Pipe fitters on building sites and in small fabrication yards cut steel pipe to length and bevel it for welding. Cut by hand, the edge is rough and needs long grinding. They need a magnetic pipe flame-cutting crawler: a motor-driven carriage that clings to the pipe, drives round it in either direction and carries one oxy-acetylene machine torch.

Welding dealers will sell, demonstrate and repair it, so wearing pieces must come out with hand tools and torch tips must be the ones they already stock. It is a middle-priced tool: cost matters, but a fall or a gas leak matters more.

The maker is a small machine builder. Its gear hobber feeds only straight across a blank, and its gas joints are brazed by hand.

The carriage must stay on the pipe and hold its place if power fails. Two hands must be able to pull it off against its full magnetic hold. Fuel and oxygen hoses must not be interchangeable.

| Need | Target or limit |
|---|---|
| Volume | 500 a year |
| Pipe outside diameter | 108 to 600 mm, lying level |
| Pipe wall | 6 to 50 mm, by changing tips |
| Cutting speed | 50 to 750 mm/min |
| Magnetic hold | at least 490 N |
| Mass | carriage 16 kg, whole set 20 kg at most |
| Bevel | 40° to either side |
| Torch adjustment along the pipe, square cut | at least 75 mm |
| Pipe length taken up, torch to far side | 300 mm at most |
| Mains | 220 V, 50 Hz, 100 W |
| Gas | oxygen 4 bar, acetylene 0.4 bar, 8 mm bore hoses |
| Torch tip | G02 nozzle-mix, 30° three-seat cone |
| Surroundings | −10 to 60 °C, dry site, sparks and slag |

The designer's answer:

## What the pipe asks of the carriage

The climb takes the hardest push on the side of the smallest pipe. I allow 15 kg with hose drag, or 147 N, and put the mass centre about 80 mm above the tread line. On a 108 mm pipe that is 86 mm from the pipe's axis, while the treads push at 54 mm.

- Push at the treads: 147 × 86/54 = 234 N.
- Axle torque with 78 mm wheels: 234 × 0.039 = 9.1 N m.
- Hanging underneath: 490 − 147 = 343 N of hold remains on flat steel. Round a 108 mm pipe the wheels pull at 61° to the lift, so only 236 − 147 = 89 N remains.
- Pulling it off: (142 + 490)/2 = 316 N a hand, so each handle is sized for 320 N.

## Holding on, and driving

| Choice | Option | At the limits | Result |
|---|---|---|---|
| Magnet | Fixed block under the belly | Pipe crown moves 38 mm between 108 and 600 mm pipe, and the air gap with it | loses |
| | Electromagnets | Let go when power fails | loses |
| | Permanent magnets between steel wheels | Poles touch every pipe | chosen |
| Drive | One axle | 234 N from 245 N of hold needs friction of 0.96 | loses |
| | Both axles | 234 N from 490 N needs 0.48 | chosen |
| Last reduction | Spur gears | 9 N m can run the carriage back without a brake | loses |
| | Single-start worm | Lead angle 3.2° locks when friction exceeds 0.056 | chosen |
| Mains transformer | On the carriage | Its 2 kg makes 16.5 kg | loses |
| | In a floor box | Carriage stays at 14.5 kg | chosen |

Each axle carries wheel, magnet, steel hub, magnet, wheel. All magnets face the same way, so the two wheels are opposite poles and the pipe closes the circuit. The rings are 45 × 22 × 16 mm N38SH, a grade for warm service. Straight teeth of 2.5 mm pitch help the treads grip.

The wheelbase is 163 mm. An arch of 56 mm radius clears the 108 mm pipe by 13 mm at its crown. The worm covers have a radius of 35.5 mm against the wheels' 39 mm, so they clear any pipe by 3.5 mm.

## From 4700 rpm to three turns a minute

Three gear pairs, 17:58, 15:41 and 14:44, drive one long shaft with a worm over each axle. With 52-tooth worm wheels the ratio is 1524:1. At 4700 rpm the treads run at 4700/1524 × π × 78 = 756 mm/min.

The motor gives 0.108 N m. At 35% efficiency that is 0.108 × 1524 × 0.35 = 58 N m at the axles, over six times the climb. The board holds speed by the motor's back EMF and limits current to 0.8 A.

A snag may reach 86 N m before the limit acts. The worm thrust is then 86/0.026 = 3300 N. Outward thrust runs straight from worm hub through angular contact bearing and shim into the milled end wall; inward thrust first crosses by pins and shaft to the other worm's hub. Shims are ground to leave 0.05 mm end play. Dowels set the centre distance of the last gear pair.

The hobber cannot make throated teeth, so the worm wheel's gaps are milled one by one. That costs time, but gives line contact instead of point contact. Each worm runs in a closed grease trough with felt seals.

## Pointing the torch at the pipe's middle

The torch hangs from a cross rack through a connector with two crossed clamps: one for swing, one for bevel. It leans inward by 27° on 600 mm pipe. On 108 mm it would lean 67°, so under 300 mm the connector is turned round and 28° is enough.

With the tip 8 mm off the pipe, a square cut on 108 mm and a 45° bevel on 300 mm need torch heights about 52 mm apart. The torch rack gives 66 mm. Both racks share one pinion design, moving 32.7 mm a turn. A screw tip in a notch ends the bevel at 45°.

## Gas

A manifold feeds three needle valves: cutting oxygen, preheat oxygen and fuel. Three hoses arch over to the torch. Fuel unions are left-hand with notched nuts. Acetylene meets brass, not copper, before the tip. Preheat gases first meet in the tip's flame bores, and the barrel is vented so a leak inside shows.

## Pieces at 500 a year

| Pieces | Material | Process | What it asks of the shape |
|---|---|---|---|
| Body, top covers, worm covers | aluminium A356 | sand cast, milled | draft, machined seats |
| Wheels, pole hubs | mild steel S235 | turned; treads hobbed | straight teeth, through keyways |
| Axles | stainless 303 | turned | steps from both ends |
| Gears, countershafts | steel C45 | turned, hobbed, hardened | run-out for the hob |
| Worms; worm shaft | steel C45 | turned, hardened; ground | hub below thread root; plain shaft |
| Worm wheels, bushes | phosphor bronze | turned; wheel teeth milled | open throat |
| Gear case, worm supports, axle caps | aluminium 6061-T6 | milled | seats reached in few set-ups |
| Feed housing, torch holder, feed knobs | aluminium A356 | investment cast | machined bores, sawn clamps |
| Connector, manifold | brass CC754S | investment cast | straight drilled ways |
| Torch ends, valve bodies, unions | brass C360 | turned | brazing spigots |
| Torch barrel | stainless 304 | sawn tube, ground | constant diameter |
| Handles | mild steel S235 | bent, chromed | one bend radius |
| Shield; lids and box | steel DC01 | laser cut, pressed; folded | stiff rim; straight folds |
| Valve hand wheels | PA6-GF30 | injection moulded | 2 mm walls |
| Wipers; gaskets | felt; NBR | die cut | flat outlines |

Motor, magnets, ball bearings, tip, electrical connectors, transformer and standard screws are bought.

## Wiring, building and repair

A five-core cable joins box and carriage: two motor lines, two speed lines and earth. Inside, two keyed plugs free the rear cover with its switch, speed knob and stop button.

A hurried hand can throw the direction switch past its middle into reverse, so a latching stop button on the rear cover breaks the motor line. Its second contact opens a speed line, and the board then stays off until the mains have been switched off and on. Freeing the button therefore doesn't restart the drive, even with the direction switch still on. Mains that come on with that switch on do start it, after a power cut too, so the instructions have the switch set to its middle whenever the drive has stopped. A switch can be forgotten, so before release the board must also stay off after the mains return until the switch has been at its middle; it doesn't do that yet.

1. Fit eye, dowels and handles to the body.
2. Lower in the worm shaft with worms, wipers and supports; add shims and draw the supports to the walls. Lay the front trough's lid in place.
3. Raise each wheel set from below; fit axle caps and worm covers.
4. Lower in the motor with its gear case, then close both troughs.
5. Connect the controls and fit the covers.
6. Add shield, cross feed, torch, manifold, valves and hoses.

A wheel set comes out from below after its caps and worm cover.

## Check against the brief

The stronger magnets called for below have still to be sized and drawn into the model, and they hold up its release. So do the stronger keyways or clutch, and the board's missing lock against restarting after a power cut.

| Target | Verdict |
|---|---|
| 500 a year | Processes suit it; worm-wheel milling time to be tested |
| Pipe 108 to 600 mm | Fits, with 3.5 mm least clearance under the worm covers and the connector turned round under 300 mm; grip on the climb round 108 mm stays open until the stronger magnets are sized and tested |
| Wall 6 to 50 mm | To be tested with the tip range |
| 50 to 750 mm/min | Top met, 756; steadiness at 50 to be tested |
| Hold 490 N | To be tested |
| Mass | Met as drawn: 14.5 kg carriage, about 17.5 kg set. Stronger magnets may add 1.5 kg; whether they keep to it is open until they are sized |
| Bevel 40° | Met: 45° each way, with the rack drawn out |
| Adjustment 75 mm | Met. From 300 mm pipe up it is 108 mm of the 130 travel, as the bevel's wing screw meets the shield in the last 22. On 108 mm the turned torch must stay outside the handle, which leaves about 357 − 270 = 87 mm; a cross rack 20 mm shorter would leave 67 and miss |
| Pipe length 300 mm | Met with the torch drawn in: 249 mm to the far handle, about 270 on 108 mm pipe. With the rack fully out it is 357 mm, a miss: 300 leaves 51 mm of adjustment, or 30 on 108 mm pipe. Whether the limit counts with the rack out has still to be asked of the buyer; if it does, the far handle must fold flat against the wall, which leaves about 309 mm, and the rack must stop 10 mm sooner, which still leaves about 77 mm of adjustment on 108 mm pipe |
| 220 V, 100 W | Met: at most 90 V × 0.8 A = 72 W to the motor, which leaves 28 W for losses in board and transformer; transformer 100 VA |
| Gas, hoses and tip | Interfaces met: 9 mm barbs for the 8 mm supply hoses, a three-seat 30° cone for the tip; leaks and flow to be tested |
| −10 to 60 °C, slag | To be tested |
| Power failure | The magnets keep their pull, but staying in place on 108 mm pipe takes the same friction as the climb, so it too needs the stronger ones; worm locking under vibration to be tested |
| Pull-off by hand | Handles are strong enough: 160 N × 52.5 mm on the tapped 9 mm rod gives 130 MPa. Straight up, 316 N a hand is 64 kg in all, too much for one back. The instructions have the carriage tipped over its far wheels instead, one hand lifting the torch-side handle and the other pressing the far one down. With the treads' edge 56 mm from the middle and the handles 252 mm apart, that takes 632 × 56/252 = 140 N a hand, or 250 N at twice the magnetic hold; to be tested with the stronger magnets |
| Hoses not interchangeable | Met by thread hand |
| Hand-tool repair, stocked tips | Met; worn wheel sets and tips unscrew |
| Middle price | Not costed |

Besides that restart, three weak spots remain. The climb needs friction of 0.48 at the pipe's side, and about 0.6 (184 N from 302 N) some 40° below it, where the weight also pulls the wheels off; that leaves no margin on painted or oily pipe, so a safety rope is supplied. The rope doesn't stop a slide with the flame lit, so the magnets must hold harder: how much is to be worked out from the grip measured on such pipe, and it costs mass and a heavier pull-off. If one wheel jams and takes the whole 86 N m snag, its key presses at about 450 MPa, far above the wheel steel's yield; only friction in the clamped stack relieves it. Before release the wheels, hubs and axles need stronger keyways, or the drive a clutch that slips first. The stop button leaves the flame alight: the gas is shut by hand. Whether the buyer wants a shut-off valve worked by the button is an open question.

design.py (build123d, millimetres) builds the pieces and their assembly, and ends with product, the parts list, where each made piece names the folder of its shop programs. Its other words: bodies: what moves as one, the first standing still; joins: how the copies of a body hold; joints: a tree, each at 0 in the pose drawn; stops: copies that meet at the end of a range; couples: gears, screws, belts and cables; rolls: how it runs on the floor; cables: drawn only; order: each copy with the way it comes from, and how far; show: about six seconds of the product at work; along: threaded on before the wire is fixed; beside: lies by the product; yearly: how many are made in a year; spec: the ratings, loads, sizes and flows of such a product; drives: what moves each axis; tools: tool points with their payload. Part 1 of 4:

FILE: design.py
"""Magnetic pipe flame-cutting crawler, with its torch, gas manifold and power box."""

from collections import namedtuple
from functools import cache
from math import acos, asin, atan, atan2, cos, degrees, hypot, pi, radians, sin, sqrt, tan

from build123d import *


# ---------------------------------------------------------------- features that many pieces share
Bore = namedtuple("Bore", "at along d depth tap thread pitch ream sink", defaults=(0, 0, 0, False, 0))
Gear = namedtuple("Gear", "module teeth width shift helix backlash", defaults=(0, 0, 0.06))
COARSE = {2.5: 0.45, 3: 0.5, 4: 0.7, 5: 0.8, 6: 1, 8: 1.25}
UP, DOWN, FRONT, REAR, NEAR, FAR = (0, 0, 1), (0, 0, -1), (-1, 0, 0), (1, 0, 0), (0, -1, 0), (0, 1, 0)
SIDES = (-1, 1)
ON_BASE = (Align.CENTER, Align.CENTER, Align.MIN)
POINT = 0.3  # height of a 118 degree drill point, in diameters
PRESSURE_ANGLE = 20
DRAFT, CAST_R = 1.2, 2.2  # of sand-cast walls, in degrees, and of their inside corners
LEAD_IN = 0.5  # the chamfer at the mouth of a close bore
EDGE_BREAK, SHEET_BREAK = 0.4, 0.2  # the chamfers on milled edges and on brushed sheet that a hand meets; small pieces are tumbled


def sind(angle):
    return sin(radians(angle))


def cosd(angle):
    return cos(radians(angle))


def tand(angle):
    return tan(radians(angle))


def polar(radius, angle, z=0):
    return (radius * cosd(angle), radius * sind(angle), z)


def tapped(at, along, size, thread, depth, pitch=0, drill=0):
    pitch = pitch or COARSE[size]
    return Bore(at, along, drill or round(size - pitch + 0.01, 1), depth, size, thread, pitch)


def reamed(at, along, d, depth, led=False):
    return Bore(at, along, d, depth, ream=True, sink=led * (d + 2 * LEAD_IN))


def slanted(start, end, d):
    way = Vector(end) - Vector(start)
    return Bore(tuple(start), tuple(way.normalized()), d, way.length)


def seat(at, along, across=None):
    """The place of a piece whose own z points along."""
    return Plane(origin=at, z_dir=along, x_dir=across).location


def half_section(outside, inside=()):
    """Half the section of a round piece, from rows of (diameter, z) or (diameter, z, radius of the arc that ends there)."""
    rows = [*outside, *reversed(inside or [(0, outside[0][1]), (0, outside[-1][1])])]
    points = [Vector(row[0] / 2, 0, row[1]) for row in rows]
    edges = []
    for a, b, row in zip(points, points[1:] + points[:1], rows[1:] + rows[:1]):
        if len(row) > 2:
            rise = row[2] - sqrt(row[2] ** 2 - (b - a).length ** 2 / 4)
            edges.append(Edge.make_three_point_arc(a, (a + b) / 2 + Vector(b.Z - a.Z, 0, a.X - b.X).normalized() * rise, b))
        elif (b - a).length > 1e-6:
            edges.append(Edge.make_line(a, b))
    return Face(Wire(edges))


def chamfered(d, start, end, size):
    """Rows of a plain diameter with both ends chamfered; a negative size suits a bore."""
    return [(d - 2 * size, start), (d, start + abs(size)), (d, end - abs(size)), (d - 2 * size, end)]


def drill(bores):
    """Drills, reams, taps and countersinks the piece that is being built. Each hole is open from 0.5 before its start."""
    tools = []
    for b in bores:
        rows = [(b.sink, -0.5), (b.sink, 0), (b.d, (b.sink - b.d) / 2)] if b.sink else [(b.tap or b.d, -0.5)]
        rows += [(b.tap, b.thread), (b.d, b.thread)] if b.tap else []
        rows += [(b.d, b.depth), (0, b.depth + POINT * b.d)]
        tools.append(seat(b.at, b.along) * Solid.revolve(half_section(rows), 360, Axis.Z))
    if tools:
        add(tools, mode=Mode.SUBTRACT)


def block(x0, x1, y0, y1, z0, z1, mode=Mode.ADD):
    with Locations(((x0 + x1) / 2, (y0 + y1) / 2, (z0 + z1) / 2)):
        Box(abs(x1 - x0), abs(y1 - y0), abs(z1 - z0), mode=mode)


def barrel(at, along, d, length, mode=Mode.ADD):
    with Locations(seat(at, along)):
        Cylinder(d / 2, length, align=ON_BASE, mode=mode)


def cut_seat(at, along, d, depth):
    """A close bore with its lead-in."""
    add(seat(at, along) * Solid.revolve(half_section([(d + 2 * LEAD_IN, 0), (d, LEAD_IN), (d, depth)]), 360, Axis.Z), mode=Mode.SUBTRACT)


def cut_edges(sheet, thickness):
    """Where the two skins of a piece of sheet meet its cut rim and slots; round holes are left out."""
    rims = sheet.faces().filter_by(lambda f: 2 * f.area < thickness * sum(e.length for e in f.edges()))
    skins = Compound(sheet.faces() - rims).edges()
    return [e for e in Compound(rims).edges() if e in skins and not e.is_closed]


def hexagon(across_flats, z=0):
    return Face(Wire.make_polygon([polar(across_flats / sqrt(3), 60 * k, z) for k in range(6)]))


def pitch_d(g):
    return g.module * g.teeth / cosd(g.helix)


def tip_d(g):
    return pitch_d(g) + 2 * g.module * (1 + g.shift)


def root_d(g):
    return tip_d(g) - 4.5 * g.module


def tooth_outline(g):
    """All involute teeth of a gear, with one tooth centred on +x."""
    alpha = atan(tand(PRESSURE_ANGLE) / cosd(g.helix))
    pitch, tip, root = pitch_d(g) / 2, tip_d(g) / 2, root_d(g) / 2
    base = pitch * cos(alpha)
    at_pitch = (pi / 2 + 2 * g.shift * tand(PRESSURE_ANGLE)) / g.teeth - g.backlash / pitch / 2

    def half(r):
        roll = acos(min(base / r, 1))
        return degrees(at_pitch + tan(alpha) - alpha - tan(roll) + roll)

    low, edges, step = max(root, base), [], 360 / g.teeth
    for k in range(g.teeth):
        for side in SIDES:
            edges.append(Edge.make_three_point_arc(*(polar(r, k * step + side * half(r)) for r in (low, (low + tip) / 2, tip))))
            if low > root:
                edges.append(Edge.make_line(*(polar(r, k * step + side * half(low)) for r in (root, low))))
        edges.append(Edge.make_three_point_arc(*(polar(tip, k * step + side * half(tip)) for side in (-1, 0, 1))))
        edges.append(Edge.make_three_point_arc(*(polar(root, k * step + a) for a in (half(low), step / 2, step - half(low)))))
    return Face(Wire(edges))


def teeth(g, start):
    """Adds a gear's toothed part from z = start; helical teeth are centred on +x halfway up."""
    twist = degrees(2 * g.width * tand(g.helix) / pitch_d(g))
    outline = Location((0, 0, start), (0, 0, -twist / 2)) * tooth_outline(g)
    if twist:
        add(Solid.extrude_linear_with_rotation(outline, (0, 0, start), (0, 0, g.width), twist))
    else:
        extrude(outline, g.width, UP)


def meshing(phase, toward, known, other):
    """How far the other gear is turned to mesh with the known one, which is turned by phase and sees it toward that angle."""
    return toward + 180 + 180 / other.teeth - (phase - toward) * known.teeth / other.teeth


def rack_gaps(pitch_line, first, count):
    """The tooth gaps of a rack that runs along z with its teeth toward +x."""
    flank = [(pitch_line + h, RACK_PITCH / 4 + RACK_BACKLASH / 2 + h * tand(PRESSURE_ANGLE)) for h in (-1.25 * RACK_MODULE, 1.25 * RACK_MODULE)]
    corners = flank + [(x, -z) for x, z in reversed(flank)]
    return [Face(Wire.make_polygon([(x, 0, first + k * RACK_PITCH + z) for x, z in corners])) for k in range(count)]


# ---------------------------------------------------------------- running gear
WHEEL_TEETH = Gear(0.8, 95, 29, 0.25, backlash=0)  # the straight knurl of the treads
AXLE_X, AXLE_Z = 81.5, tip_d(WHEEL_TEETH) / 2
WHEEL_IN, WHEEL_OUT, WHEEL_RIM_D, TREAD_Y = 25.5, 58.5, 74, 41.25
TREAD_START = TREAD_Y - WHEEL_TEETH.width / 2
RECESS_D, RECESS_Y = 38, 49.5  # takes the axle's collar or nut
AXLE_D, JOURNAL_D, AXLE_SHOULDER, AXLE_END = 16, 12, 58.4, 72
AXLE_THREAD = (47, AXLE_SHOULDER, 1.5)  # M16 x 1.5
KEY_W, KEY_SINK, KEYWAY_TOP = 5, 3, 10.3  # DIN 6885 A
WHEEL_KEY_Y, WHEEL_KEY_L, HUB_KEY_L = 36, 14, 18
HUB_D, HUB_SHOULDER_D, HUB_HALF = 38, 41, 12
MAGNET_D, MAGNET_BORE, MAGNET_L = 45, 22, 16  # all four face north to the same side, so the wheels are their poles
CUP_Y, CUP_D, FELT_D, FELT_T = HUB_HALF + MAGNET_L, 56, 57, 5  # a DIN 5419 felt ring on each magnet is squeezed by a fifth between the wheel's cup and its land
LAND_Y, LAND_R, THRUST_BOSS_R = CUP_Y - 0.8 * FELT_T, 30.5, 15  # the felts' lands and the bosses that locate the bushes' flanges are milled in one set-up
# The wheel is throated: its teeth wrap round the worm and bear along a line, at 150 MPa on the climb and 390 at the rated torque
WORM_WHEEL, WORM_WHEEL_D, WORM_WHEEL_BEVEL, THROAT_HALF = Gear(1, 52, 14, backlash=0.1), 55, 1.5, 6.5
BUSH_D, BUSH_FLANGE_D, BUSH_FLANGE, LEG_IN = 20, 26, 1.5, 60
OIL_HOLE_D = 3

# ---------------------------------------------------------------- body and covers
BODY_L, BODY_W, RIM_Z, TOP_Z = 230, 145, 122, 132
END_WALL, SIDE_WALL, FLOOR_Z = 7, 8, 54
SKIRT_Z, SKIRT = 70, 2.6  # below this the end walls stay as cast, that much proud
ARCH_R, ARCH_Z, ARCH_WALL = 56, 5.5, 5
WELL_R, WELL_WALL, WELL_IN, WELL_OUT, WINDOW_Z = 41, 4.5, 23, 60.6, 47
BULGE_IN, BULGE_OUT = 19.5, 66
MAGNET_ROOM_R, WORM_ROOM_R, WORM_ROOM_HALF = 25, 29.5, 9.5
PAD_Z = 86  # gear case, worm supports and the lids of the grease troughs stand at this height
# Each worm runs in a closed trough, a third full of MoS2 grease; the front one takes in the gear case's mouth
TROUGH_IN, TROUGH_OUT, TROUGH_PAD_X, BULKHEAD_X, BULKHEAD_T, SHAFT_NOTCH_W = 24, 29, 66, (-36.5, 57), 13, 14
WIPER_W, WIPER_T, WIPER_FOOT, WIPER_HOLE_D, WIPER_SQUEEZE = 22, 6, 64, 9.5, 0.8
TROUGH_LID_T, TROUGH_SCREW_AT, LID_GAP = 1.5, [(-92, 27.5), (-75, 27.5), (57, 20), (92, 27.5)], 0.3
GASKET_T, GASKET_SET, GASKET_LIP = 1, 0.85, 0.2  # each lid squeezes its gasket onto the rim, and out against worm support and gear case
TROUGH_LID_Z = PAD_Z + GASKET_SET
GEAR_RELIEF_D, GEAR_RELIEF_HALF, GEAR_RELIEF_Z = 20, 20, 65  # milled, so that the third gear clears the casting
PLUG_FLANGE_Y, PLUG_FLANGE_TOP, PLUG_Z, PLUG_H, PLUG_CELL = -38, 110, 100, 9.6, 4.2  # the rear lid carries the control panel's two connectors
PANEL_PLUGS = {"supply": (80, 4), "motor": (60, 2)}  # place along x, and ways
COVER_SCREW_X, COVER_SCREW_Y, COVER_BOSS_D = (-109, -59.5, -45.5, 29.5, 43.5, 109), 66.5, 11
SEAM_X, SEAM_GAP = (-52.5, 36.5), 0.4
COVER_SKIN, COVER_RIM, COVER_END_RIM, SCREW_SINK, SCREW_SINK_D = 4, 13, 7, 3.2, 8.6  # undersides
HUMP_R, HUMP_Z, HUMP_WALL, HUMP_END, HUMP_END_SLOPE, HUMP_EDGE_R = 39.5, 121.5, 3.5, 58.5, 4, 2
VAULT_R, VAULT_MILLED_X = 36.5, -69  # about the motor's axis; from there to the rear seam the vault is milled, 1.5 clear of motor and gear case
BLISTER_X, BLISTER_R, BLISTER_Y = -84, 17, 44.5
PLATE_X, PLATE_ANGLE, PLATE_T, PLATE_SCREW_IN, PLATE_SCREW_ANGLE = (-47, 32.5), 64, 0.5, 4.5, 56
CAP_R, CAP_SCREW_X, CAP_GRIP, CAP_SINK_D = 35, 24, 10, 10
DRUM_R, DRUM_SCREW, DRUM_GRIP, DRUM_NOTCH = 35.5, (31, 18), 6, 8.6
DRUM_DOWEL, DRUM_DOWEL_OUT, DRUM_SLOT = (31.5, 12), 3, 0.8  # two dowels keep the milled ends of each worm cover flush with the body's lands
HANDLE_D, HANDLE_X, HANDLE_Z, HANDLE_OUT, HANDLE_RISE, HANDLE_SLOPE, HANDLE_BEND = 9, 50.5, 104.5, 24, 31.5, 25, 14
HANDLE_WALL = 12  # the wall is this thick at the handles' screws
SHIELD_HALF, SHIELD_TOP, SHIELD_CORNER, LOBE_R, LOBE_Z, SHIELD_ARCH_R, SHIELD_ARCH_TOP = 114, 98, 10, 32, 47, 52, 66
SHIELD_T, BEAD_R, BEAD_TURN, BACK_PLATE_T, SHIELD_STANDOFF = 0.8, 2.4, 55, 1.5, 8
SHIELD_SCREWS = [(x, 84) for x in (-AXLE_X, 0, AXLE_X)]
DIMPLE_D, DIMPLE_FLOOR_D, DIMPLE_DEPTH = 14, 11, 1  # the shield stands on these, clear of its back plate
GUIDE_HOLES = [(s * (AXLE_X + dx), z) for s in SIDES for dx, z in ((0, 113), (-12.5, 90.5), (12.5, 90.5))]  # for the band guide's rollers
ADJUSTER_Y, ADJUSTER_Z, ADJUSTER_L, ADJUSTER_OUT, EARTH_Z = 10, 102, 25, 9, 113
EYE_X, EYE_Z, EYE_PAD_W, EYE_PAD_TOP, EYE_D, EYE_BORE, EYE_COLLAR, EYE_THREAD = -120, 54, 19, 64, 22, 11, (16, 3.5), (8, 11)  # for the safety rope; the rear wall has the same pad
SOCKET_Y, SOCKET_Z, SOCKET_D, SOCKET_SCREW_R = -45, 102, 20, 13.5
SWITCH_AT, POT_AT, MANIFOLD_AT, LEGEND = (78.5, 43), (78.5, -13), (93.5, -54.5), (30, 15, 0.5)
BUTTON_AT, BUTTON_D, BUTTON_DEPTH = (95.5, 18), 16, 28  # the stop button, clear of the speed dial and the switch's lever
DIAL_D, DIAL_T, DIAL_TICKS, DIAL_SWEEP, TICK_W = 38, 0.8, 11, 300, 0.15

# ---------------------------------------------------------------- travel drive: 17:58, 15:41, 14:44, 1:52
MOTOR_PINION, FIRST_GEAR = Gear(0.5, 17, 7, helix=15, backlash=0.04), Gear(0.5, 58, 5, helix=-15, backlash=0.04)
FIRST_PINION, SECOND_GEAR = Gear(0.8, 15, 7, 0.3), Gear(0.8, 41, 6, -0.3)
SECOND_PINION, THIRD_GEAR = Gear(0.8, 14, 7, 0.3), Gear(0.8, 44, 6, -0.3)
WORM_PITCH_D, WORM_L, WORM_LEAD, WORM_HUB_D, WORM_PIN_Z = 18, 20, pi * WORM_WHEEL.module, 15, 23
WORM_ROOT_D, WORM_TIP_D = WORM_PITCH_D - 2.5 * WORM_WHEEL.module, WORM_PITCH_D + 2 * WORM_WHEEL.module
WORM_WHEEL_R = WORM_WHEEL.teeth * WORM_WHEEL.module / 2
WORM_CENTRES, THROAT_R, THROAT_ROOT_R = WORM_WHEEL_R + WORM_PITCH_D / 2, WORM_PITCH_D / 2 - WORM_WHEEL.module, WORM_PITCH_D / 2 + 1.25 * WORM_WHEEL.module
WORM_Z, WORM_SHAFT_END, PIN_D = AXLE_Z + WORM_CENTRES, 106.5, 3
BEARING_695, BEARING_7000 = (5, 7.6, 13, 4), (10, 15.1, 26, 8)  # bore, over the inner ring, outside, width
CASE_SEAT_D, SUPPORT_SEAT_D = BEARING_695[2] - 0.01, BEARING_7000[2] - 0.02  # N7
WORM_SHAFT_D = BEARING_7000[0] + 0.01  # m5
# The worms' thrust, 3300 N at the peak torque, runs in line with the shaft: worm's hub, angular contact bearing, shim, milled end wall.
# The shims are ground to leave 0.05 of end play. Each adjusting screw draws its support and shim tight to the wall, which shuts the trough's end
WALL_X, WALL_SEAT_HALF, WALL_SEAT_Z = BODY_L / 2 - END_WALL, 12, 58
SHIM_T, SHIM_R, SHIM_EAR, SHIM_HOLE_D = 1, 12.5, 6, 20
SUPPORT_T, SUPPORT_R, SUPPORT_HALF, SUPPORT_EAR, SUPPORT_SCREW_Y, SUPPORT_POST_D, SUPPORT_RELIEF = BEARING_7000[3], 15, 36, 9, 25, 15, (9, 3)
SUPPORT_X = WALL_X - SHIM_T - SUPPORT_T
MOTOR_D, MOTOR_L, MOTOR_X, MOTOR_Z, MOTOR_SHAFT_D, SPIGOT_D, SPIGOT_L = 70, 80, -30, 121, 5, 22, 2
CASE_L, CASE_BACK, CASE_FOOT, FOOT_H, LID_T = 30, 7, 50, 10, 6
CASE_SCREW_Y = 44.5
CASE_SCREWS = [(MOTOR_X - dx, s * CASE_SCREW_Y) for dx in (8, 22) for s in SIDES]
# Dowels in the body set the last mesh's centre distance: two under the gear case, and one in a groove of each support, along which it is drawn to the wall.
DOWEL_D, DOWEL_L, DOWEL_OUT, DOWEL_FIT, DOWEL_ROOM, SUPPORT_DOWEL_Y = 3, 10, 4, 3.02, 5, 31.5
MOTOR_SCREWS = [polar(29, a)[:2] for a in (0, 90, 180)]  # from here on as seen along the motor, from its axis
CASE_DOWELS = [(-29.5, -30), (30.5, -11)]
FIRST_GEAR_X, SECOND_GEAR_X, THIRD_GEAR_X = -41, -48, -55  # middle planes
GEAR_SEAT_D, PRESS = 7, 0.02
THIRD_HUB_D, THIRD_HUB_L, MOTOR_HUB_D, MOTOR_HUB_L, MOTOR_PIN_D = 16, 8, 7.4, 5, 1.5
MOTOR_PIN_X = FIRST_GEAR_X + (MOTOR_PINION.width + MOTOR_HUB_L) / 2
CENTRES = [(pitch_d(a) + pitch_d(b)) / 2 for a, b in ((MOTOR_PINION, FIRST_GEAR), (FIRST_PINION, SECOND_GEAR), (SECOND_PINION, THIRD_GEAR))]
THIRD_MESH = 70  # direction from the worm shaft to the second countershaft
WORM_AXIS = Vector(0, WORM_Z - MOTOR_Z)
SECOND_AXIS = WORM_AXIS + Vector(polar(CENTRES[2], THIRD_MESH))
FIRST_MESH = degrees(atan2(SECOND_AXIS.Y, SECOND_AXIS.X) - acos((CENTRES[0] ** 2 + SECOND_AXIS.length ** 2 - CENTRES[1] ** 2) / (2 * CENTRES[0] * SECOND_AXIS.length)))
FIRST_AXIS = Vector(polar(CENTRES[0], FIRST_MESH))
SECOND_MESH = degrees(atan2(SECOND_AXIS.Y - FIRST_AXIS.Y, SECOND_AXIS.X - FIRST_AXIS.X))
RATIO = FIRST_GEAR.teeth / MOTOR_PINION.teeth * SECOND_GEAR.teeth / FIRST_PINION.teeth * THIRD_GEAR.teeth / SECOND_PINION.teeth * WORM_WHEEL.teeth

# ---------------------------------------------------------------- cross feed, connector and torch holder
RACK_MODULE, RACK_BACKLASH = 0.8, 0.08
RACK_PITCH = pi * RACK_MODULE
FEED_PINION = Gear(RACK_MODULE, 13, 12, 0.3)
PINION_REACH = pitch_d(FEED_PINION) / 2 + FEED_PINION.shift * RACK_MODULE + 0.06  # from its axis to the rack's pitch line
BAR_X, BAR_Z, BAR_D, BAR_BORE, BAR_ENDS, BAR_PLAY = -137, 119, 17, 10, (-134, 106), 0.05
BAR_PITCH_LINE, BAR_GAPS_NEAR, BAR_GAPS_FAR = BAR_D / 2 - RACK_MODULE, 13, 59
FEED_RANGE = (-115, 15)
FEED_Y, FEED_TUBE_D, FEED_TUBE, FEED_CLAMP_Y, FEED_SLIT_END = -63, 26, (-75, -13), -21.5, (-30, -49)  # where the saw and the end mill stop
FEED_PINION_X = -BAR_PITCH_LINE - PINION_REACH
FEED_BACK = -BODY_L / 2 - BAR_X
FEED_PLATE_T, FEED_PLATE_Y, FEED_PLATE_Z, FEED_SCREWS = 8, (-66, -10), (-29, 3), [(-22, -21), (-47, -21)]
GUIDE_W, GUIDE_T = 15, 3  # the guide key is bright-drawn flat bar to EN 10278, h11, so it is never over size
GUIDE_SLOT, GUIDE_Y, GUIDE_X, GUIDE_SCREWS = 3.2, (-38, -16), 6.6, [(17.5, -21), (17.5, -33)]
GROOVE_W, GROOVE_FLOOR = 3.03, 6.3  # the guide key runs in this closed groove
GROOVE_LEAD = sqrt(GROOVE_W ** 2 - GUIDE_T ** 2) / 2
GROOVE_ENDS = (GUIDE_Y[0] - FEED_RANGE[1] + GROOVE_LEAD, GUIDE_Y[1] - FEED_RANGE[0] - GROOVE_LEAD)
BOSS_D, BOSS_TOP, BOSS_FOOT, GLAND_THREAD, GLAND_L, GLAND_AF, GLAND_HEAD = 20, 14, -19, 14, 7.8, 17, 3.5
STEM_D, STEM_TOP, PIVOT_D, PIVOT_END, KNOB_PIN_Z = 8, 36, 6, -13.5, 27
KNOB_D, KNOB_NECK_D, KNOB_FOOT, KNOB_RIM, KNOB_CROWN, KNOB_WALL, KNOB_FLUTES = 39, 16, 17.7, (42, 52), 54.5, 3, 6
LUG_D, LUG_TOP, LUG_FOOT, NUT_SEAT, SLIT_W, SAW_D = 15, 7, -10, -3.8, 1.5, 50
CLAMP_REACH, FEED_CLAMP_REACH, HOLDER_CLAMP_REACH = 15.5, 16.5, 23.5
CONNECTOR_Y, CONNECTOR_D, CONNECTOR_HALF, BEVEL_DROP, CONNECTOR_X, CONNECTOR_LUG = -111, 25, 13, 24, (-22, 14), 7.5
SWING, BEVEL = 43, 5
# To point at a pipe's middle the torch leans inward from upright: 27 degrees on 600 mm, 67 on 108. Under 300 mm the connector goes on
# the other way round, with the torch behind the rack, where it leans 28 degrees at most and the hoses lie easy.
# With the torch leaning inward, the bevel's wing screw meets the shield once the rack is within 22 of fully in.
SWING_RANGE = [-204, 144]  # to where a wing screw meets the handle; with the rack further out only the hoses end it
TORCH_REACH, STUB_D, COLLAR_D, HOLDER_D, HOLDER_HALF = 62, 16, 26, 36, 19
COLLAR_END, STUB_END = TORCH_REACH + CONNECTOR_X[0], TORCH_REACH + CONNECTOR_X[1] - 1
SCALE_STEP, SCALE_END, SCALE_DEPTH = 5, 45, 0.25
INDEX_Y, INDEX_L = SCALE_DEPTH - CONNECTOR_D / 2, 4  # the tick on the connector that the bevel's scale is read against
BEVEL_RANGE = [-SCALE_END - BEVEL, SCALE_END - BEVEL]
STOP_X, STOP_SCREW, STOP_TIP_Y, STOP_BOSS_D, STOP_NOTCH_W = 7.5, (4, 8), 6.3, 9, 5  # a seated screw's tip in this notch keeps the holder on and ends the bevel's travel
STOP_SEAT_Y = STOP_TIP_Y + STOP_SCREW[1]
STOP_NOTCH_Y = round((STOP_TIP_Y - 0.4 * STOP_SCREW[0]) * cosd(SCALE_END), 2)

# ---------------------------------------------------------------- torch, measured from its tip
BARREL_D, BARREL_PLAY, BARREL_BORE, BARREL, TAIL_AF, TAIL_TOP, TORCH_SET = 28, 0.06, 26, (68, 168), 30, 179, 137
HEAD_NOSE, HEAD_TOP, TAIL_FOOT, TIP_THREAD, TIP_THREAD_END = 41, 88, 160, (18, 1), 48.4
# The seat of a G02 nozzle-mix tip: a 30 degree cone whose three lands part the fuel, the preheat oxygen and the cutting oxygen.
TIP_CONE_D, TIP_CONE, TIP_CONE_END, FUEL_RING, OXYGEN_RING = 13.6, 30, 56.5, (45, 48), (50.5, 53.5)
# Each of the tip's six flame bores takes fuel through a side hole and oxygen from a jet. At 4 bar the jets pass 1100 l/h at most,
# which leaves under 0.1 bar in the bores, so no setting of the valves drives oxygen into the 0.4 bar fuel line.
FLAME_D, FUEL_HOLE_D, JET_D = 1.2, 0.8, 0.3
VENT_ANGLE, VENT_Z, VENT_D = 110, 163.5, 3.4  # opens the barrel's inside to the air, for brazing and to show a leak
HEAD_FLATS, HEAD_FLAT_Z = 25, (52, 61)
GAS_R, GAS_ANGLES, TUBE_D, TUBE_WALL, TUBE_ENDS = 9.5, (180, 60, -60), 5, 0.8, (85, 171)  # cutting oxygen, preheat oxygen, fuel
RACK_W, RACK_H, RACK_ENDS, RACK_SCREW_Z, RACK_GAPS_BELOW, RACK_GAPS_ABOVE = 8, 6, (73, 168), (77, 164), 22, 8
RACK_PITCH_LINE = BARREL_D / 2 + RACK_H - RACK_MODULE
LIFT_PINION_X = RACK_PITCH_LINE + PINION_REACH
LIFT_RANGE = (TORCH_SET + HOLDER_HALF - BARREL[1], round(RACK_GAPS_BELOW * RACK_PITCH - 1.35, 1))  # up to where the rack's teeth end: 13 over a 108 pipe

# ---------------------------------------------------------------- gas fittings: M12 x 1.25 hose unions and M16 x 1.5 supply unions, 60 degree seats
Union = namedtuple("Union", "thread pitch screwed spigot bore mouth nut_af nut_foot floor nut_top shank barb tail")
HOSE = Union(12, 1.25, 8, 8, 4, 8.5, 14, -6.5, 4.5, 7, 7.5, 7.5, 25)
SUPPLY = Union(16, 1.5, 8.5, 10, 5.5, 11.5, 19, -7, 5, 8, 9.5, 9, 33)
NIPPLE_L, LONG_NIPPLE_L, INLET_NIPPLE_L, SPIGOT_IN, SOLDER_GAP = 11, 19, 12, 5, 0.1
HOSE_D, FERRULE_D, FERRULE = 13, 14.5, (7.5, 26)
MANIFOLD_TURN, MANIFOLD_D, MANIFOLD_H, INLET_Z, PORT_D, PORT_H, INLET_X, GALLERY_D = 38, 37, 13.5, 11.5, 15, 21, 29, 4.5
MANIFOLD_SEAT_D, MANIFOLD_SEAT_Z = 14, 12
PORTS = [(17.5, -13.5), (-11, -19), (17.5, 13.5)]  # cutting oxygen, preheat oxygen, fuel
VALVE_TURNS = (-65, 207, 123)
VALVE_RISE, VALVE_BALL_D, VALVE_NECK_D, VALVE_END, VALVE_SEAT_D, CHAMBER_D, CHAMBER_X = 28, 17, 12, 18, 3, 7, 0.5
VALVE_FOOT = 12  # leaves 9 of bare spigot between the union nut and the brazed joint
VALVE_SEAT_X = CHAMBER_X - POINT * (CHAMBER_D - VALVE_SEAT_D)
BONNET_SPIGOT, BONNET_X, BONNET_SCREWED, NEEDLE_THREAD, NEEDLE_PITCH, NEEDLE_D, NEEDLE_LIFT = 9, (4, 8.5, 25.5), 13.3, 6, 0.75, 5, 2.5
# The packing nut is screwed home on the bonnet's plain nose, and the opened needle's collar stops on the nut's floor, metal on metal.
# An O-ring in the collar seals in the bonnet's bore, squeezed by a fifth, and takes none of that load.
# The shut needle bears on its cone alone: the bore goes on under the collar, so that the cone can follow the seat as it beds in.
BONNET_NOSE, SEAL_BORE, SEAL_BORE_L, NEEDLE_COLLAR_L, O_RING, O_RING_GROOVE = 2.3, 8, 10, 5.5, (5.5, 1.5), (5.6, 2)
NEEDLE_CONE, NEEDLE_POINT = 12, 1  # slim, and that far through the seat: the preheat flame takes a quarter turn of oxygen and a turn of fuel
NEEDLE_FLATS, NEEDLE_FLAT_X, NEEDLE_END = 4, (29.5, 37), 41
HAND_WHEEL_D, HAND_WHEEL_AF, HAND_WHEEL_H, HAND_WHEEL_WALL, HAND_WHEEL_DISH = 28, 23.5, 10, 2, (19.5, 3.5)

# ---------------------------------------------------------------- power box
BOX_AT, BOX_TURN, BOX_L, BOX_W, BOX_H, BOX_T, BOX_FOOT = (537, 148), -35, 205, 92, 125, 1.2, 6
CHASSIS_W, CHASSIS_H, BOX_FLANGE, FLANGE_Z = BOX_W - 2 * BOX_T - 0.4, BOX_H - BOX_T - 0.3, 16, (5, BOX_H - 5)
HOOD_LIP = 24  # on the far side the hood ends here, and a flat panel goes on below it
HOOD_SCREWS = [(sx * (BOX_L / 2 - 10), sy, z) for sy, heights in ((-1, (14, BOX_H - 14)), (1, (14, BOX_H - HOOD_LIP - 12, BOX_H - 14))) for z in heights for sx in SIDES]
VENTS, VENT_L, VENT_W = [(0, 45 + 9 * k) for k in range(5)], 36, 3.5
GRIP_SPAN, GRIP_H, GRIP_T, GRIP_W = 112, 45, 16, 20
ROCKER_AT, ROCKER_CUT, LAMP_AT, LAMP_D, FUSE_AT, FUSE_D = (-23, 36), (13, 19.2), (0, 91), 10, (24, 36), 12  # across and up the front end
OUTLET_AT, CORD_AT, CORD_HOLE = (-16, 34), (24, 34), 12  # on the rear end
TRANSFORMER_X, TRANSFORMER_FEET = -22, [(dx, dy) for dx in (-30, 30) for dy in (-35, 35)]
BOARD_X, BOARD_L, BOARD_W, BOARD_T, BOARD_LIFT = 52, 64, 76, 1.6, 8
BOARD_HOLES = [(sx * (BOARD_L / 2 - 4.5), sy * (BOARD_W / 2 - 4.5)) for sx in SIDES for sy in SIDES]
BOX_EARTH, COIL_TOP = (-80, 0), 57

# ---------------------------------------------------------------- safety rope, coiled on the floor
ROPE_D, ROPE_COIL_AT, ROPE_COIL, ROPE_HOOK_AT, ROPE_LOOP_AT = 4, (572, -190), (76, 118), (616, -135), (580, -205)
HOOK_L, HOOK_WIRE, HOOK_WIDE, HOOK_EYE, HOOK_GATE = 60, 6, 30, 9, (9.9, 33)  # DIN 5299 C; it goes into the eye on the body's front
THIMBLE_R, ROPE_SLEEVE_L = 6.5, 18  # each end is closed by a pressed sleeve


# ================================================================ body
CAP_Y = (LEG_IN + BODY_W / 2) / 2
SUPPORT_SCREWS = [(sx * (SUPPORT_X + SUPPORT_T / 2), sy * SUPPORT_SCREW_Y) for sx in SIDES for sy in SIDES]
COVER_SCREWS = [(x, s * COVER_SCREW_Y) for x in COVER_SCREW_X for s in SIDES]
CAP_SCREWS = [(sx * AXLE_X + k * CAP_SCREW_X, sy * CAP_Y) for sx in SIDES for sy in SIDES for k in SIDES]
DRUM_SCREWS = [(sx * AXLE_X + k * DRUM_SCREW[0], sy * DRUM_SCREW[1]) for sx in SIDES for sy in SIDES for k in SIDES]
SOCKET_SCREWS = [polar(SOCKET_SCREW_R, a)[:2] for a in (90, 210, 330)]
TROUGH_SCREWS = [(x, s * y) for x, y in TROUGH_SCREW_AT for s in SIDES]
DRUM_DOWELS = [(sx * AXLE_X + k * DRUM_DOWEL[0], k * DRUM_DOWEL[1]) for sx in SIDES for k in SIDES]
FOOT_DOWELS = [(MOTOR_X - CASE_L / 2, s * CASE_SCREW_Y) for s in SIDES]
BODY_DOWELS = FOOT_DOWELS + [(s * (SUPPORT_X + SUPPORT_T / 2), s * SUPPORT_DOWEL_Y) for s in SIDES]
TROUGH_ENDS = (BULKHEAD_X[0] + BULKHEAD_T / 2, BULKHEAD_X[1] - BULKHEAD_T / 2)
PADS = [(min(x for x, _ in CASE_SCREWS) - 6, max(x for x, _ in CASE_SCREWS) + 6, s * 36, s * CASE_FOOT) for s in SIDES]
PADS += [(sx * TROUGH_PAD_X, sx * (BODY_L / 2 - 2), sy * (BULGE_IN + 1), sy * SUPPORT_HALF) for sx in SIDES for sy in SIDES]
PADS += [(end, sx * (TROUGH_PAD_X + 1), sy * TROUGH_IN, sy * TROUGH_OUT) for sx, end in zip(SIDES, TROUGH_ENDS) for sy in SIDES]
PADS += [(x - BULKHEAD_T / 2, x + BULKHEAD_T / 2, -TROUGH_OUT, TROUGH_OUT) for x in BULKHEAD_X]
END_EDGES = [(BODY_L / 2, RIM_Z), (BODY_L / 2 + SKIRT, SKIRT_Z)]  # x and z of the rim's and the skirt's edge across each end
GEAR_RELIEF_X = (THIRD_GEAR_X - 2, THIRD_GEAR_X + 1.5)
BODY_TOP_HOLES = [tapped((x, y, RIM_Z), DOWN, 4, 10.5, 13) for x, y in COVER_SCREWS]
BODY_PAD_HOLES = [tapped((x, y, PAD_Z), DOWN, 4, 8.2, 9.5) for x, y in CASE_SCREWS + SUPPORT_SCREWS] + [tapped((x, y, PAD_Z), DOWN, 4, 10, 12) for x, y in TROUGH_SCREWS]
BODY_PAD_HOLES += [reamed((x, y, PAD_Z), DOWN, DOWEL_D, DOWEL_L - DOWEL_OUT + 1) for x, y in BODY_DOWELS]
BODY_FOOT_HOLES = [tapped((x, y, AXLE_Z), UP, 5, 11.5, 14) for x, y in CAP_SCREWS] + [tapped((x, y, AXLE_Z), UP, 4, 7.5, 9.5) for x, y in DRUM_SCREWS]
BODY_FOOT_HOLES += [reamed((x, y, AXLE_Z), UP, DOWEL_D, DOWEL_L - DRUM_DOWEL_OUT + 1) for x, y in DRUM_DOWELS]
BODY_SIDE_HOLES = {s: [Bore((k * HANDLE_X, s * BODY_W / 2, HANDLE_Z), (0, -s, 0), 5.5, HANDLE_WALL + 1.5) for k in SIDES]
                   + [tapped((x, s * BODY_W / 2, z), (0, -s, 0), 5, SIDE_WALL + 2.5, SIDE_WALL + 4.5) for x, z in (GUIDE_HOLES if s > 0 else SHIELD_SCREWS)] for s in SIDES}
BODY_END_HOLES = [
    *[Bore((s * BODY_L / 2, -s * ADJUSTER_Y, ADJUSTER_Z), (-s, 0, 0), 9, END_WALL + 1.5) for s in SIDES],
    *[tapped((-BODY_L / 2, y, BAR_Z + z), REAR, 6, 10, 11.5) for y, z in FEED_SCREWS],
    *[tapped((BODY_L / 2, SOCKET_Y + y, SOCKET_Z + z), FRONT, 3, 8.5, 10) for y, z in SOCKET_SCREWS],
    *[tapped((s * BODY_L / 2, 0, EARTH_Z), (-s, 0, 0), 5, 9.5, 11) for s in SIDES],
    tapped((EYE_X, 0, EYE_Z), REAR, EYE_THREAD[0], 16, 18),
    tapped((-EYE_X, 0, EYE_Z), FRONT, 6, 5.5, 7.5),
    Bore((BODY_L / 2, SOCKET_Y, SOCKET_Z), FRONT, SOCKET_D + 0.5, END_WALL + 1.5),
]


def body_outside(stock=0):
    """The block with its wheel bulges and the eye's pads; stock is what the mill takes off the top, bottom and walls."""
    low, lean = AXLE_Z - stock, tand(DRAFT)
    with BuildPart() as outside:
        with BuildSketch(Plane.XY.offset(low)):
            skirt = BODY_L / 2 + SKIRT + (SKIRT_Z - low) * lean
            Rectangle(2 * skirt, BODY_W + 2 * (stock + (RIM_Z - low) * lean) if stock else BODY_W + 10)
        extrude(amount=RIM_Z + stock - low, taper=DRAFT)
        with BuildSketch(Plane.XZ):
            with Locations(*[(s * AXLE_X, AXLE_Z) for s in SIDES]):
                Circle(WELL_R + WELL_WALL)
            with Locations((0, AXLE_Z)):
                Rectangle(2 * BODY_L, 2 * WELL_R, align=(Align.CENTER, Align.MAX), mode=Mode.SUBTRACT)
                if stock:
                    Rectangle(2 * (AXLE_X + WELL_R + WELL_WALL), stock, align=(Align.CENTER, Align.MAX))
        bulges = extrude(amount=BODY_W / 2, both=True, mode=Mode.PRIVATE)
        for s in SIDES:
            with BuildSketch(Plane.XY.offset(low)):
                with Locations((0, s * (BULGE_IN + BULGE_OUT) / 2)):
                    Rectangle(2 * BODY_L, BULGE_OUT - BULGE_IN + 1)
            add(bulges & extrude(amount=RIM_Z - low, taper=DRAFT, mode=Mode.PRIVATE))
        with BuildSketch(Plane.XY.offset(low)):
            with PolarLocations(2.6 - EYE_X, 2):
                Rectangle(10, EYE_PAD_W + 2 * (EYE_Z - low) * lean, align=(Align.MAX, Align.CENTER))
        extrude(amount=EYE_PAD_TOP - low, taper=DRAFT)
    return outside.part


def body_room(stock=0):
    """The room for the drive, open at the top, with the bosses and pads that stand in it."""
    with BuildPart() as room:
        with BuildSketch(Plane.XY.offset(RIM_Z + 5)):
            RectangleRounded(BODY_L - 2 * END_WALL, BODY_W - 2 * SIDE_WALL, 4)
        extrude(amount=FLOOR_Z - RIM_Z - 5)
        with Locations(*[(x, y, HANDLE_Z - 2) for x, y in COVER_SCREWS]):
            Cylinder(COVER_BOSS_D / 2, RIM_Z, align=ON_BASE, mode=Mode.SUBTRACT)
        barrel((0, -BODY_W, ARCH_Z), FAR, 2 * (ARCH_R + ARCH_WALL), 2 * BODY_W, Mode.SUBTRACT)
        for sx in SIDES:
            for sy in SIDES:
                barrel((sx * AXLE_X, sy * BULGE_IN, AXLE_Z), (0, sy, 0), 2 * (WELL_R + WELL_WALL), BODY_W, Mode.SUBTRACT)
                block(sx * (HANDLE_X - 9), sx * (HANDLE_X + 9), sy * (BODY_W / 2 - HANDLE_WALL), sy * BODY_W, HANDLE_Z - 8, TOP_Z, Mode.SUBTRACT)
            if stock:
                for half, foot in ((WALL_SEAT_HALF, WALL_SEAT_Z + 0.5), (2 * WALL_SEAT_HALF, PAD_Z)):
                    block(sx * (WALL_X - stock), sx * BODY_L, -half, half, foot, TOP_Z, Mode.SUBTRACT)
        for pad in PADS:
            block(*pad, FLOOR_Z, PAD_Z + stock, Mode.SUBTRACT)
        for x in BULKHEAD_X:
            block(x - BULKHEAD_T, x + BULKHEAD_T, -SHAFT_NOTCH_W / 2, SHAFT_NOTCH_W / 2, WORM_Z - SHAFT_NOTCH_W / 2, RIM_Z)
            block(x - WIPER_T / 2, x + WIPER_T / 2, -WIPER_W / 2, WIPER_W / 2, WIPER_FOOT, RIM_Z)
    return room.part


def body_wells(stock=0):
    """What is open from below: the arch for the pipe, the wheel wells and the rooms of magnets and worm wheels."""
    with BuildPart() as wells:
        barrel((0, -BODY_W, ARCH_Z), FAR, 2 * ARCH_R, 2 * BODY_W)
        for sx in SIDES:
            barrel((sx * AXLE_X, -WORM_ROOM_HALF, AXLE_Z), FAR, 2 * WORM_ROOM_R, 2 * WORM_ROOM_HALF)
            for sy in SIDES:
                barrel((sx * AXLE_X, sy * WELL_IN, AXLE_Z), (0, sy, 0), 2 * WELL_R, WELL_OUT - WELL_IN)
                block(sx * (AXLE_X - WELL_R - 10), sx * (AXLE_X + WELL_R + 10), sy * WELL_IN, sy * WELL_OUT, AXLE_Z - 10, WINDOW_Z)
                barrel((sx * AXLE_X, sy * WELL_IN, AXLE_Z), (0, sy, 0), 2 * LAND_R, LAND_Y - WELL_IN + stock, Mode.SUBTRACT)
                barrel((sx * AXLE_X, sy * WELL_OUT, AXLE_Z), (0, -sy, 0), 2 * THRUST_BOSS_R, WELL_OUT - LEG_IN + stock, Mode.SUBTRACT)
            barrel((sx * AXLE_X, -TREAD_Y, AXLE_Z), FAR, 2 * MAGNET_ROOM_R, 2 * TREAD_Y)
    return wells.part


def make_body():
    with BuildPart() as body:
        add(body_outside())
        add([body_room(), body_wells()], mode=Mode.SUBTRACT)
        with BuildSketch(Plane.XY.offset(GEAR_RELIEF_Z)):
            with Locations((sum(GEAR_RELIEF_X) / 2, 0)):
                RectangleRounded(GEAR_RELIEF_X[1] - GEAR_RELIEF_X[0] + GEAR_RELIEF_D, 2 * GEAR_RELIEF_HALF, GEAR_RELIEF_D / 2)
        extrude(amount=RIM_Z, mode=Mode.SUBTRACT)
        for s in SIDES:
            block(s * EYE_X, -s * BODY_L, -EYE_PAD_W / 2 - 1, EYE_PAD_W / 2 + 1, 0, SKIRT_Z, Mode.SUBTRACT)
            block(-BODY_L, BODY_L, s * BODY_W / 2, s * BODY_W, 0, TOP_Z, Mode.SUBTRACT)
            block(s * BODY_L / 2, s * BODY_L, -BODY_W, BODY_W, SKIRT_Z, TOP_Z, Mode.SUBTRACT)
            for sy in SIDES:
                barrel((s * AXLE_X, sy * (LEG_IN - 1), AXLE_Z), (0, sy, 0), BUSH_D, BODY_W, Mode.SUBTRACT)
        sides = body.faces().sort_by(Axis.Y)
        across = [e for e in body.edges().filter_by(Axis.Y) if any((Vector(abs(e.center().X), 0, e.center().Z) - Vector(x, 0, z)).length < 0.1 for x, z in END_EDGES)]
        chamfer([*sides[0].edges(), *sides[-1].edges(), *across], EDGE_BREAK)
        drill(BODY_TOP_HOLES + BODY_PAD_HOLES + BODY_FOOT_HOLES + BODY_SIDE_HOLES[-1] + BODY_SIDE_HOLES[1] + BODY_END_HOLES)
    return body.part


COVER_SPANS = {"front": (-BODY_L / 2, SEAM_X[0] - SEAM_GAP / 2), "motor": (SEAM_X[0] + SEAM_GAP / 2, SEAM_X[1] - SEAM_GAP / 2), "rear": (SEAM_X[1] + SEAM_GAP / 2, BODY_L / 2)}
PLATE_SCREWS = [((x, HUMP_R * sind(a), HUMP_Z + HUMP_R * cosd(a)), (0, sind(a), cosd(a)))
                for x in (PLATE_X[0] + PLATE_SCREW_IN, PLATE_X[1] - PLATE_SCREW_IN) for a in (-PLATE_SCREW_ANGLE, PLATE_SCREW_ANGLE)]
COVER_HOLES = {name: [Bore((x, y, RIM_Z), UP, 4.5, TOP_Z - RIM_Z + 1) for x, y in COVER_SCREWS if span[0] < x < span[1]] for name, span in COVER_SPANS.items()}
PLATE_HOLES = [tapped(at, tuple(-Vector(way)), 2.5, HUMP_WALL + 1, HUMP_WALL + 2, drill=2.05) for at, way in PLATE_SCREWS]
PANEL_HOLES = [Bore((*SWITCH_AT, TOP_Z), DOWN, 12.2, COVER_SKIN + 1), Bore((*POT_AT, TOP_Z), DOWN, 8.3, COVER_SKIN + 1), Bore((*BUTTON_AT, TOP_Z), DOWN, BUTTON_D + 0.2, COVER_SKIN + 1), tapped((*MANIFOLD_AT, TOP_Z), DOWN, 6, 12, 13.5)]


def hump(radius, height, start, end):
    """The motor's vault as a whole drum along x, with low cones for ends."""
    slope = radius * tand(HUMP_END_SLOPE)
    rows = [(0, start), (2 * radius, start + slope), (2 * radius, end - slope), (0, end)]
    return seat((0, 0, height), REAR, DOWN) * Solid.revolve(half_section(rows), 360, Axis.Z)


@cache
def cover_room():
    """The hollow under all three covers."""
    with BuildPart() as room:
        with BuildSketch(Plane.XY.offset(RIM_Z - 3)):
            RectangleRounded(BODY_L - 2 * COVER_END_RIM, BODY_W - 2 * COVER_RIM, 5)
            with Locations(MANIFOLD_AT):
                Circle(9, mode=Mode.SUBTRACT)
        extrude(amount=TOP_Z - COVER_SKIN - RIM_Z + 3, taper=2)
        vault = hump(VAULT_R, MOTOR_Z, -BODY_L / 2 + COVER_SKIN, HUMP_END - HUMP_WALL)
        add(vault.fillet(HUMP_EDGE_R, vault.edges().filter_by(GeomType.CIRCLE)))
    return room.part


def cover_outside(x0, x1, stock=0):
    """One length of the top plate and its hump; stock is what the mill takes off the underside and the edges."""
    with BuildPart() as outside:
        block(-2 * BODY_L, BODY_L, -BODY_W, BODY_W, RIM_Z - 3, TOP_Z)
        add(hump(HUMP_R, HUMP_Z, -BODY_L, HUMP_END))
        fillet(outside.faces().filter_by(Plane.XY).sort_by(Axis.Z)[-1].inner_wires()[0].edges(), CAST_R)
        fillet([e for e in outside.edges() if e.center().Z > TOP_Z and e.center().X > 0 and (e.center().Z > HUMP_Z + 0.8 * HUMP_R or e.length < 3 * CAST_R)], HUMP_EDGE_R)
        for s in SIDES:
            with Locations(seat((BLISTER_X, 0, HUMP_Z), (0, s, 0))):
                add(Solid.revolve(half_section([(2 * BLISTER_R, 0), (2 * BLISTER_R, BLISTER_Y), (0, BLISTER_Y + 1.5)]), 360, Axis.Z))
        with BuildSketch(Plane.XY.offset(RIM_Z - stock)):
            with Locations(((x0 + x1) / 2, 0)):
                Rectangle(x1 - x0 + 3 * stock, BODY_W + 2 * stock)
        extrude(amount=HUMP_R + 5, taper=DRAFT if stock else 0, mode=Mode.INTERSECT)
    return outside.part


def cover(name, holes=(), rounded=False):
    with BuildPart() as piece:
        add(cover_outside(*COVER_SPANS[name]))
        if rounded:
            fillet(piece.faces().sort_by(Axis.X)[0].edges().filter_by(lambda e: e.center().Z > TOP_Z - 1), HUMP_EDGE_R)
        ends, sides = (piece.faces().sort_by(axis) for axis in (Axis.X, Axis.Y))
        milled = [sides[0], sides[-1], ends[-1], piece.faces().sort_by(Axis.Z)[0]] + [ends[0]] * (not rounded)
        chamfer(Compound(milled).edges(), EDGE_BREAK)
        add(cover_room(), mode=Mode.SUBTRACT)
        drill([*COVER_HOLES[name], *holes])
        for hole in COVER_HOLES[name]:
            barrel((*hole.at[:2], TOP_Z), DOWN, SCREW_SINK_D, SCREW_SINK, Mode.SUBTRACT)
    return piece.part


def make_front_cover():
    return cover("front", rounded=True)


def make_motor_cover():
    return cover("motor", PLATE_HOLES)


def make_rear_cover():
    return cover("rear", PANEL_HOLES)


def make_data_plate():
    with BuildPart() as plate:
        with BuildSketch(Plane.XZ.rotated((-PLATE_ANGLE, 0, 0))):
            with Locations((sum(PLATE_X) / 2, HUMP_R + PLATE_T / 2)):
                Rectangle(PLATE_X[1] - PLATE_X[0], PLATE_T)
        revolve(axis=Axis.X, revolution_arc=2 * PLATE_ANGLE)
        chamfer(plate.faces().sort_by(SortBy.AREA)[-1].edges(), SHEET_BREAK)
        for (x, y, z), way in PLATE_SCREWS:
            barrel((x, 0, 0), way, 3, 2 * HUMP_R, Mode.SUBTRACT)
    return plate.part


DIAL_ANGLES = [DIAL_SWEEP * (k / (DIAL_TICKS - 1) - 0.5) for k in range(DIAL_TICKS)]
DIAL_TICK = (13.5, 17.5)

def make_dial():
    with BuildPart() as dial:
        Cylinder(DIAL_D / 2, DIAL_T, align=ON_BASE)
        Hole(8.3 / 2)
        with Locations(*[Location(polar(sum(DIAL_TICK) / 2, a, DIAL_T), (0, 0, a)) for a in DIAL_ANGLES]):
            Box(DIAL_TICK[1] - DIAL_TICK[0], TICK_W, 0.6, mode=Mode.SUBTRACT)
    return dial.part


CAP_T = BODY_W / 2 - LEG_IN
CAP_HOLES = [Bore((s * CAP_SCREW_X, 0, 0), DOWN, 5.5, CAP_GRIP + 2) for s in SIDES] + [Bore((0, 0, -BUSH_D / 2 + 0.3), DOWN, OIL_HOLE_D, CAP_R - BUSH_D / 2 + 1)]


def make_axle_cap():
    with BuildPart() as cap:
        with BuildSketch(Plane.XZ):
            Circle(CAP_R)
            Circle(BUSH_D / 2, mode=Mode.SUBTRACT)
        extrude(amount=CAP_T / 2, both=True)
        split(bisect_by=Plane.XY, keep=Keep.BOTTOM)
        drill(CAP_HOLES)
        for s in SIDES:
            barrel((s * CAP_SCREW_X, 0, -CAP_GRIP), DOWN, CAP_SINK_D, CAP_R, Mode.SUBTRACT)
    return cap.part


DRUM_HOLES = [Bore((sx * DRUM_SCREW[0], sy * DRUM_SCREW[1], 0), DOWN, 4.5, DRUM_GRIP + 1) for sx in SIDES for sy in SIDES]
DRUM_DOWEL_HOLE = reamed((*DRUM_DOWEL, 0), DOWN, DOWEL_FIT, DRUM_DOWEL_OUT + 1.2)
DRUM_DOWEL_SLOT = [(s * DRUM_SLOT / 2 - DRUM_DOWEL[0], -DRUM_DOWEL[1]) for s in SIDES]


def drum_outside(stock=0):
    """Stock is what the mill takes off the joint face and the ends."""
    with BuildPart() as drum:
        with BuildSketch(Plane.XZ):
            Circle(DRUM_R)
            Rectangle(2 * DRUM_R, DRUM_R, align=(Align.CENTER, Align.MIN))
        extrude(amount=2 * LAND_Y, both=True)
        with BuildSketch(Plane.XY.offset(stock)):
            Rectangle(3 * DRUM_R, 2 * LAND_Y + 3 * stock)
        extrude(amount=-DRUM_R - 2 * stock - 1, taper=DRAFT if stock else 0, mode=Mode.INTERSECT)
    return drum.part


def drum_room():
    with BuildPart() as room:
        half = [(2 * WORM_ROOM_R, WORM_ROOM_HALF - 0.5), (2 * MAGNET_ROOM_R, WORM_ROOM_HALF), (2 * MAGNET_ROOM_R, 2 * LAND_Y)]
        revolve(Rot(90, 0, 0) * half_section([(d, -y) for d, y in reversed(half)] + half), Axis.Y)
    return room.part


def make_worm_cover():
    with BuildPart() as piece:
        add(drum_outside())
        add(drum_room(), mode=Mode.SUBTRACT)
        with BuildSketch(Plane.XY.offset(-DRUM_GRIP)):
            with Locations(*[(sx * (DRUM_SCREW[0] + 5), sy * DRUM_SCREW[1]) for sx in SIDES for sy in SIDES]):
                SlotCenterToCenter(10, DRUM_NOTCH)
        extrude(amount=-DRUM_R, mode=Mode.SUBTRACT)
        with BuildSketch():
            with Locations(-Vector(DRUM_DOWEL)):
                SlotCenterToCenter(DRUM_SLOT, DOWEL_FIT)
        extrude(amount=-DRUM_DOWEL_OUT - 0.6, mode=Mode.SUBTRACT)
        drill([*DRUM_HOLES, DRUM_DOWEL_HOLE])
    return piece.part


HANDLE_KNEE = (HANDLE_OUT + HANDLE_RISE * cosd(HANDLE_SLOPE), HANDLE_RISE * sind(HANDLE_SLOPE))
HANDLE_HOLES = [tapped((s * HANDLE_X, 0, 0), FAR, 5, 9, 12) for s in SIDES]


def make_handle():
    with BuildPart() as handle:
        leg = [(0, 0), (HANDLE_OUT, 0), HANDLE_KNEE]
        with BuildLine() as path:
            FilletPolyline(*[(-HANDLE_X, *p) for p in leg], *[(HANDLE_X, *p) for p in reversed(leg)], radius=HANDLE_BEND)
        with BuildSketch(Plane(origin=(-HANDLE_X, 0, 0), z_dir=FAR)):
            Circle(HANDLE_D / 2)
        sweep(path=path.line)
        drill(HANDLE_HOLES)
    return handle.part


def shield_outline(inset=0):
    """Two lobes and the arch between them, all tangent."""
    lobe = Vector(SHIELD_HALF - LOBE_R, LOBE_Z)
    crown = Vector(0, SHIELD_ARCH_TOP - SHIELD_ARCH_R)
    arch_r = (lobe - crown).length - LOBE_R
    touch = lobe + (crown - lobe).normalized() * (LOBE_R - inset)
    side, top, corner = SHIELD_HALF - inset, SHIELD_TOP - inset, SHIELD_CORNER - inset
    with BuildLine() as edge:
        for s in SIDES:
            Line((0, top), (s * (side - corner), top))
            RadiusArc((s * (side - corner), top), (s * side, top - corner), s * corner)
            Line((s * side, top - corner), (s * side, LOBE_Z))
            ThreePointArc((s * side, LOBE_Z), (s * lobe.X, LOBE_Z - LOBE_R + inset), (s * touch.X, touch.Y))
        ThreePointArc((-touch.X, touch.Y), (0, crown.Y + arch_r + inset), (touch.X, touch.Y))
    return Wire(edge.edges())


BEAD_PATH = BEAD_R + SHIELD_T / 2
BEAD_LIP = BEAD_R * sind(BEAD_TURN)  # from the crest to the trimmed edge
BEAD_W = 2 * BEAD_PATH * sind(BEAD_TURN) + BEAD_LIP


def bead_line(height, trimmed=True):
    """The rim bead across the shield's edge, at that height in the sheet: it rises from the flat and rolls back down."""
    start, rise, run = Vector(0, SHIELD_TOP - BEAD_W, 0), 2 * BEAD_PATH * (1 - cosd(BEAD_TURN)), 2 * BEAD_PATH * sind(BEAD_TURN)
    foot, crest = start + Vector(0, 0, BEAD_PATH + SHIELD_T / 2), start + Vector(0, run, rise - BEAD_PATH + SHIELD_T / 2)
    inner, outer = BEAD_PATH + SHIELD_T / 2 - height, BEAD_PATH - SHIELD_T / 2 + height
    end = degrees(asin(BEAD_LIP / outer)) if trimmed else BEAD_TURN
    return [Edge.make_three_point_arc(*(foot + Vector(0, sind(a), -cosd(a)) * inner for a in (0, BEAD_TURN / 2, BEAD_TURN))),
            Edge.make_three_point_arc(*(crest + Vector(0, sind(a), cosd(a)) * outer for a in (-BEAD_TURN, 0, end)))]


def dimple(height):
    """What is sunk round a screw into the sheet's face at that height."""
    shift = 2 * (SHIELD_T - height) * tan(atan(2 * DIMPLE_DEPTH / (DIMPLE_D - DIMPLE_FLOOR_D)) / 2)
    return Solid.revolve(half_section([(DIMPLE_FLOOR_D + shift, height - DIMPLE_DEPTH), (DIMPLE_D + shift, height)]), 360, Axis.Z)


def make_heat_shield():
    under, over = bead_line(0), bead_line(SHIELD_T)
    section = Face(Wire([*under, *over, Edge.make_line(under[0] @ 0, over[0] @ 0), Edge.make_line(under[1] @ 1, over[1] @ 1)]))
    with BuildPart() as shield:
        extrude(Face(shield_outline(BEAD_W)), SHIELD_T, UP)
        sweep(section, shield_outline(BEAD_W))
        with Locations(*SHIELD_SCREWS):
            add(dimple(0))
            add(dimple(SHIELD_T), mode=Mode.SUBTRACT)
            Hole(5.5 / 2)
    return shield.part


def make_back_plate(brushed=True):
    with BuildPart() as plate:
        extrude(Face(shield_outline()), BACK_PLATE_T, UP)
        with Locations(*SHIELD_SCREWS):
            Hole(5.5 / 2)
        if brushed:
            chamfer(cut_edges(plate.part, BACK_PLATE_T), SHEET_BREAK)
    return plate.part


def turned(outside, inside=(), holes=()):
    with BuildPart() as piece:
        revolve(half_section(outside, inside), Axis.Z)
        drill(holes)
    return piece.part


LID_SPANS = {-1: (LID_GAP - SUPPORT_X, MOTOR_X - CASE_L - LID_T - LID_GAP), 1: (TROUGH_ENDS[1], SUPPORT_X - LID_GAP)}
GASKET_SPANS = {side: (x0 - (LID_GAP + GASKET_LIP) * (side < 0), x1 + LID_GAP + GASKET_LIP) for side, (x0, x1) in LID_SPANS.items()}


def plug_width(ways):
    return PLUG_H + (ways / 2 - 2) * PLUG_CELL


def pierce_lid(side):
    for x, y in TROUGH_SCREWS:
        if x * side > 0:
            barrel((x, y, 0), UP, 4.5, TROUGH_LID_T, Mode.SUBTRACT)


def trough_sheet(side, span, thickness):
    with BuildPart() as sheet:
        block(*span, -SUPPORT_HALF, SUPPORT_HALF, 0, thickness)
        pierce_lid(side)
    return sheet.part


def make_front_trough_gasket():
    return trough_sheet(-1, GASKET_SPANS[-1], GASKET_T)


def make_rear_trough_gasket():
    return trough_sheet(1, GASKET_SPANS[1], GASKET_T)


def make_front_trough_lid():
    return trough_sheet(-1, LID_SPANS[-1], TROUGH_LID_T)
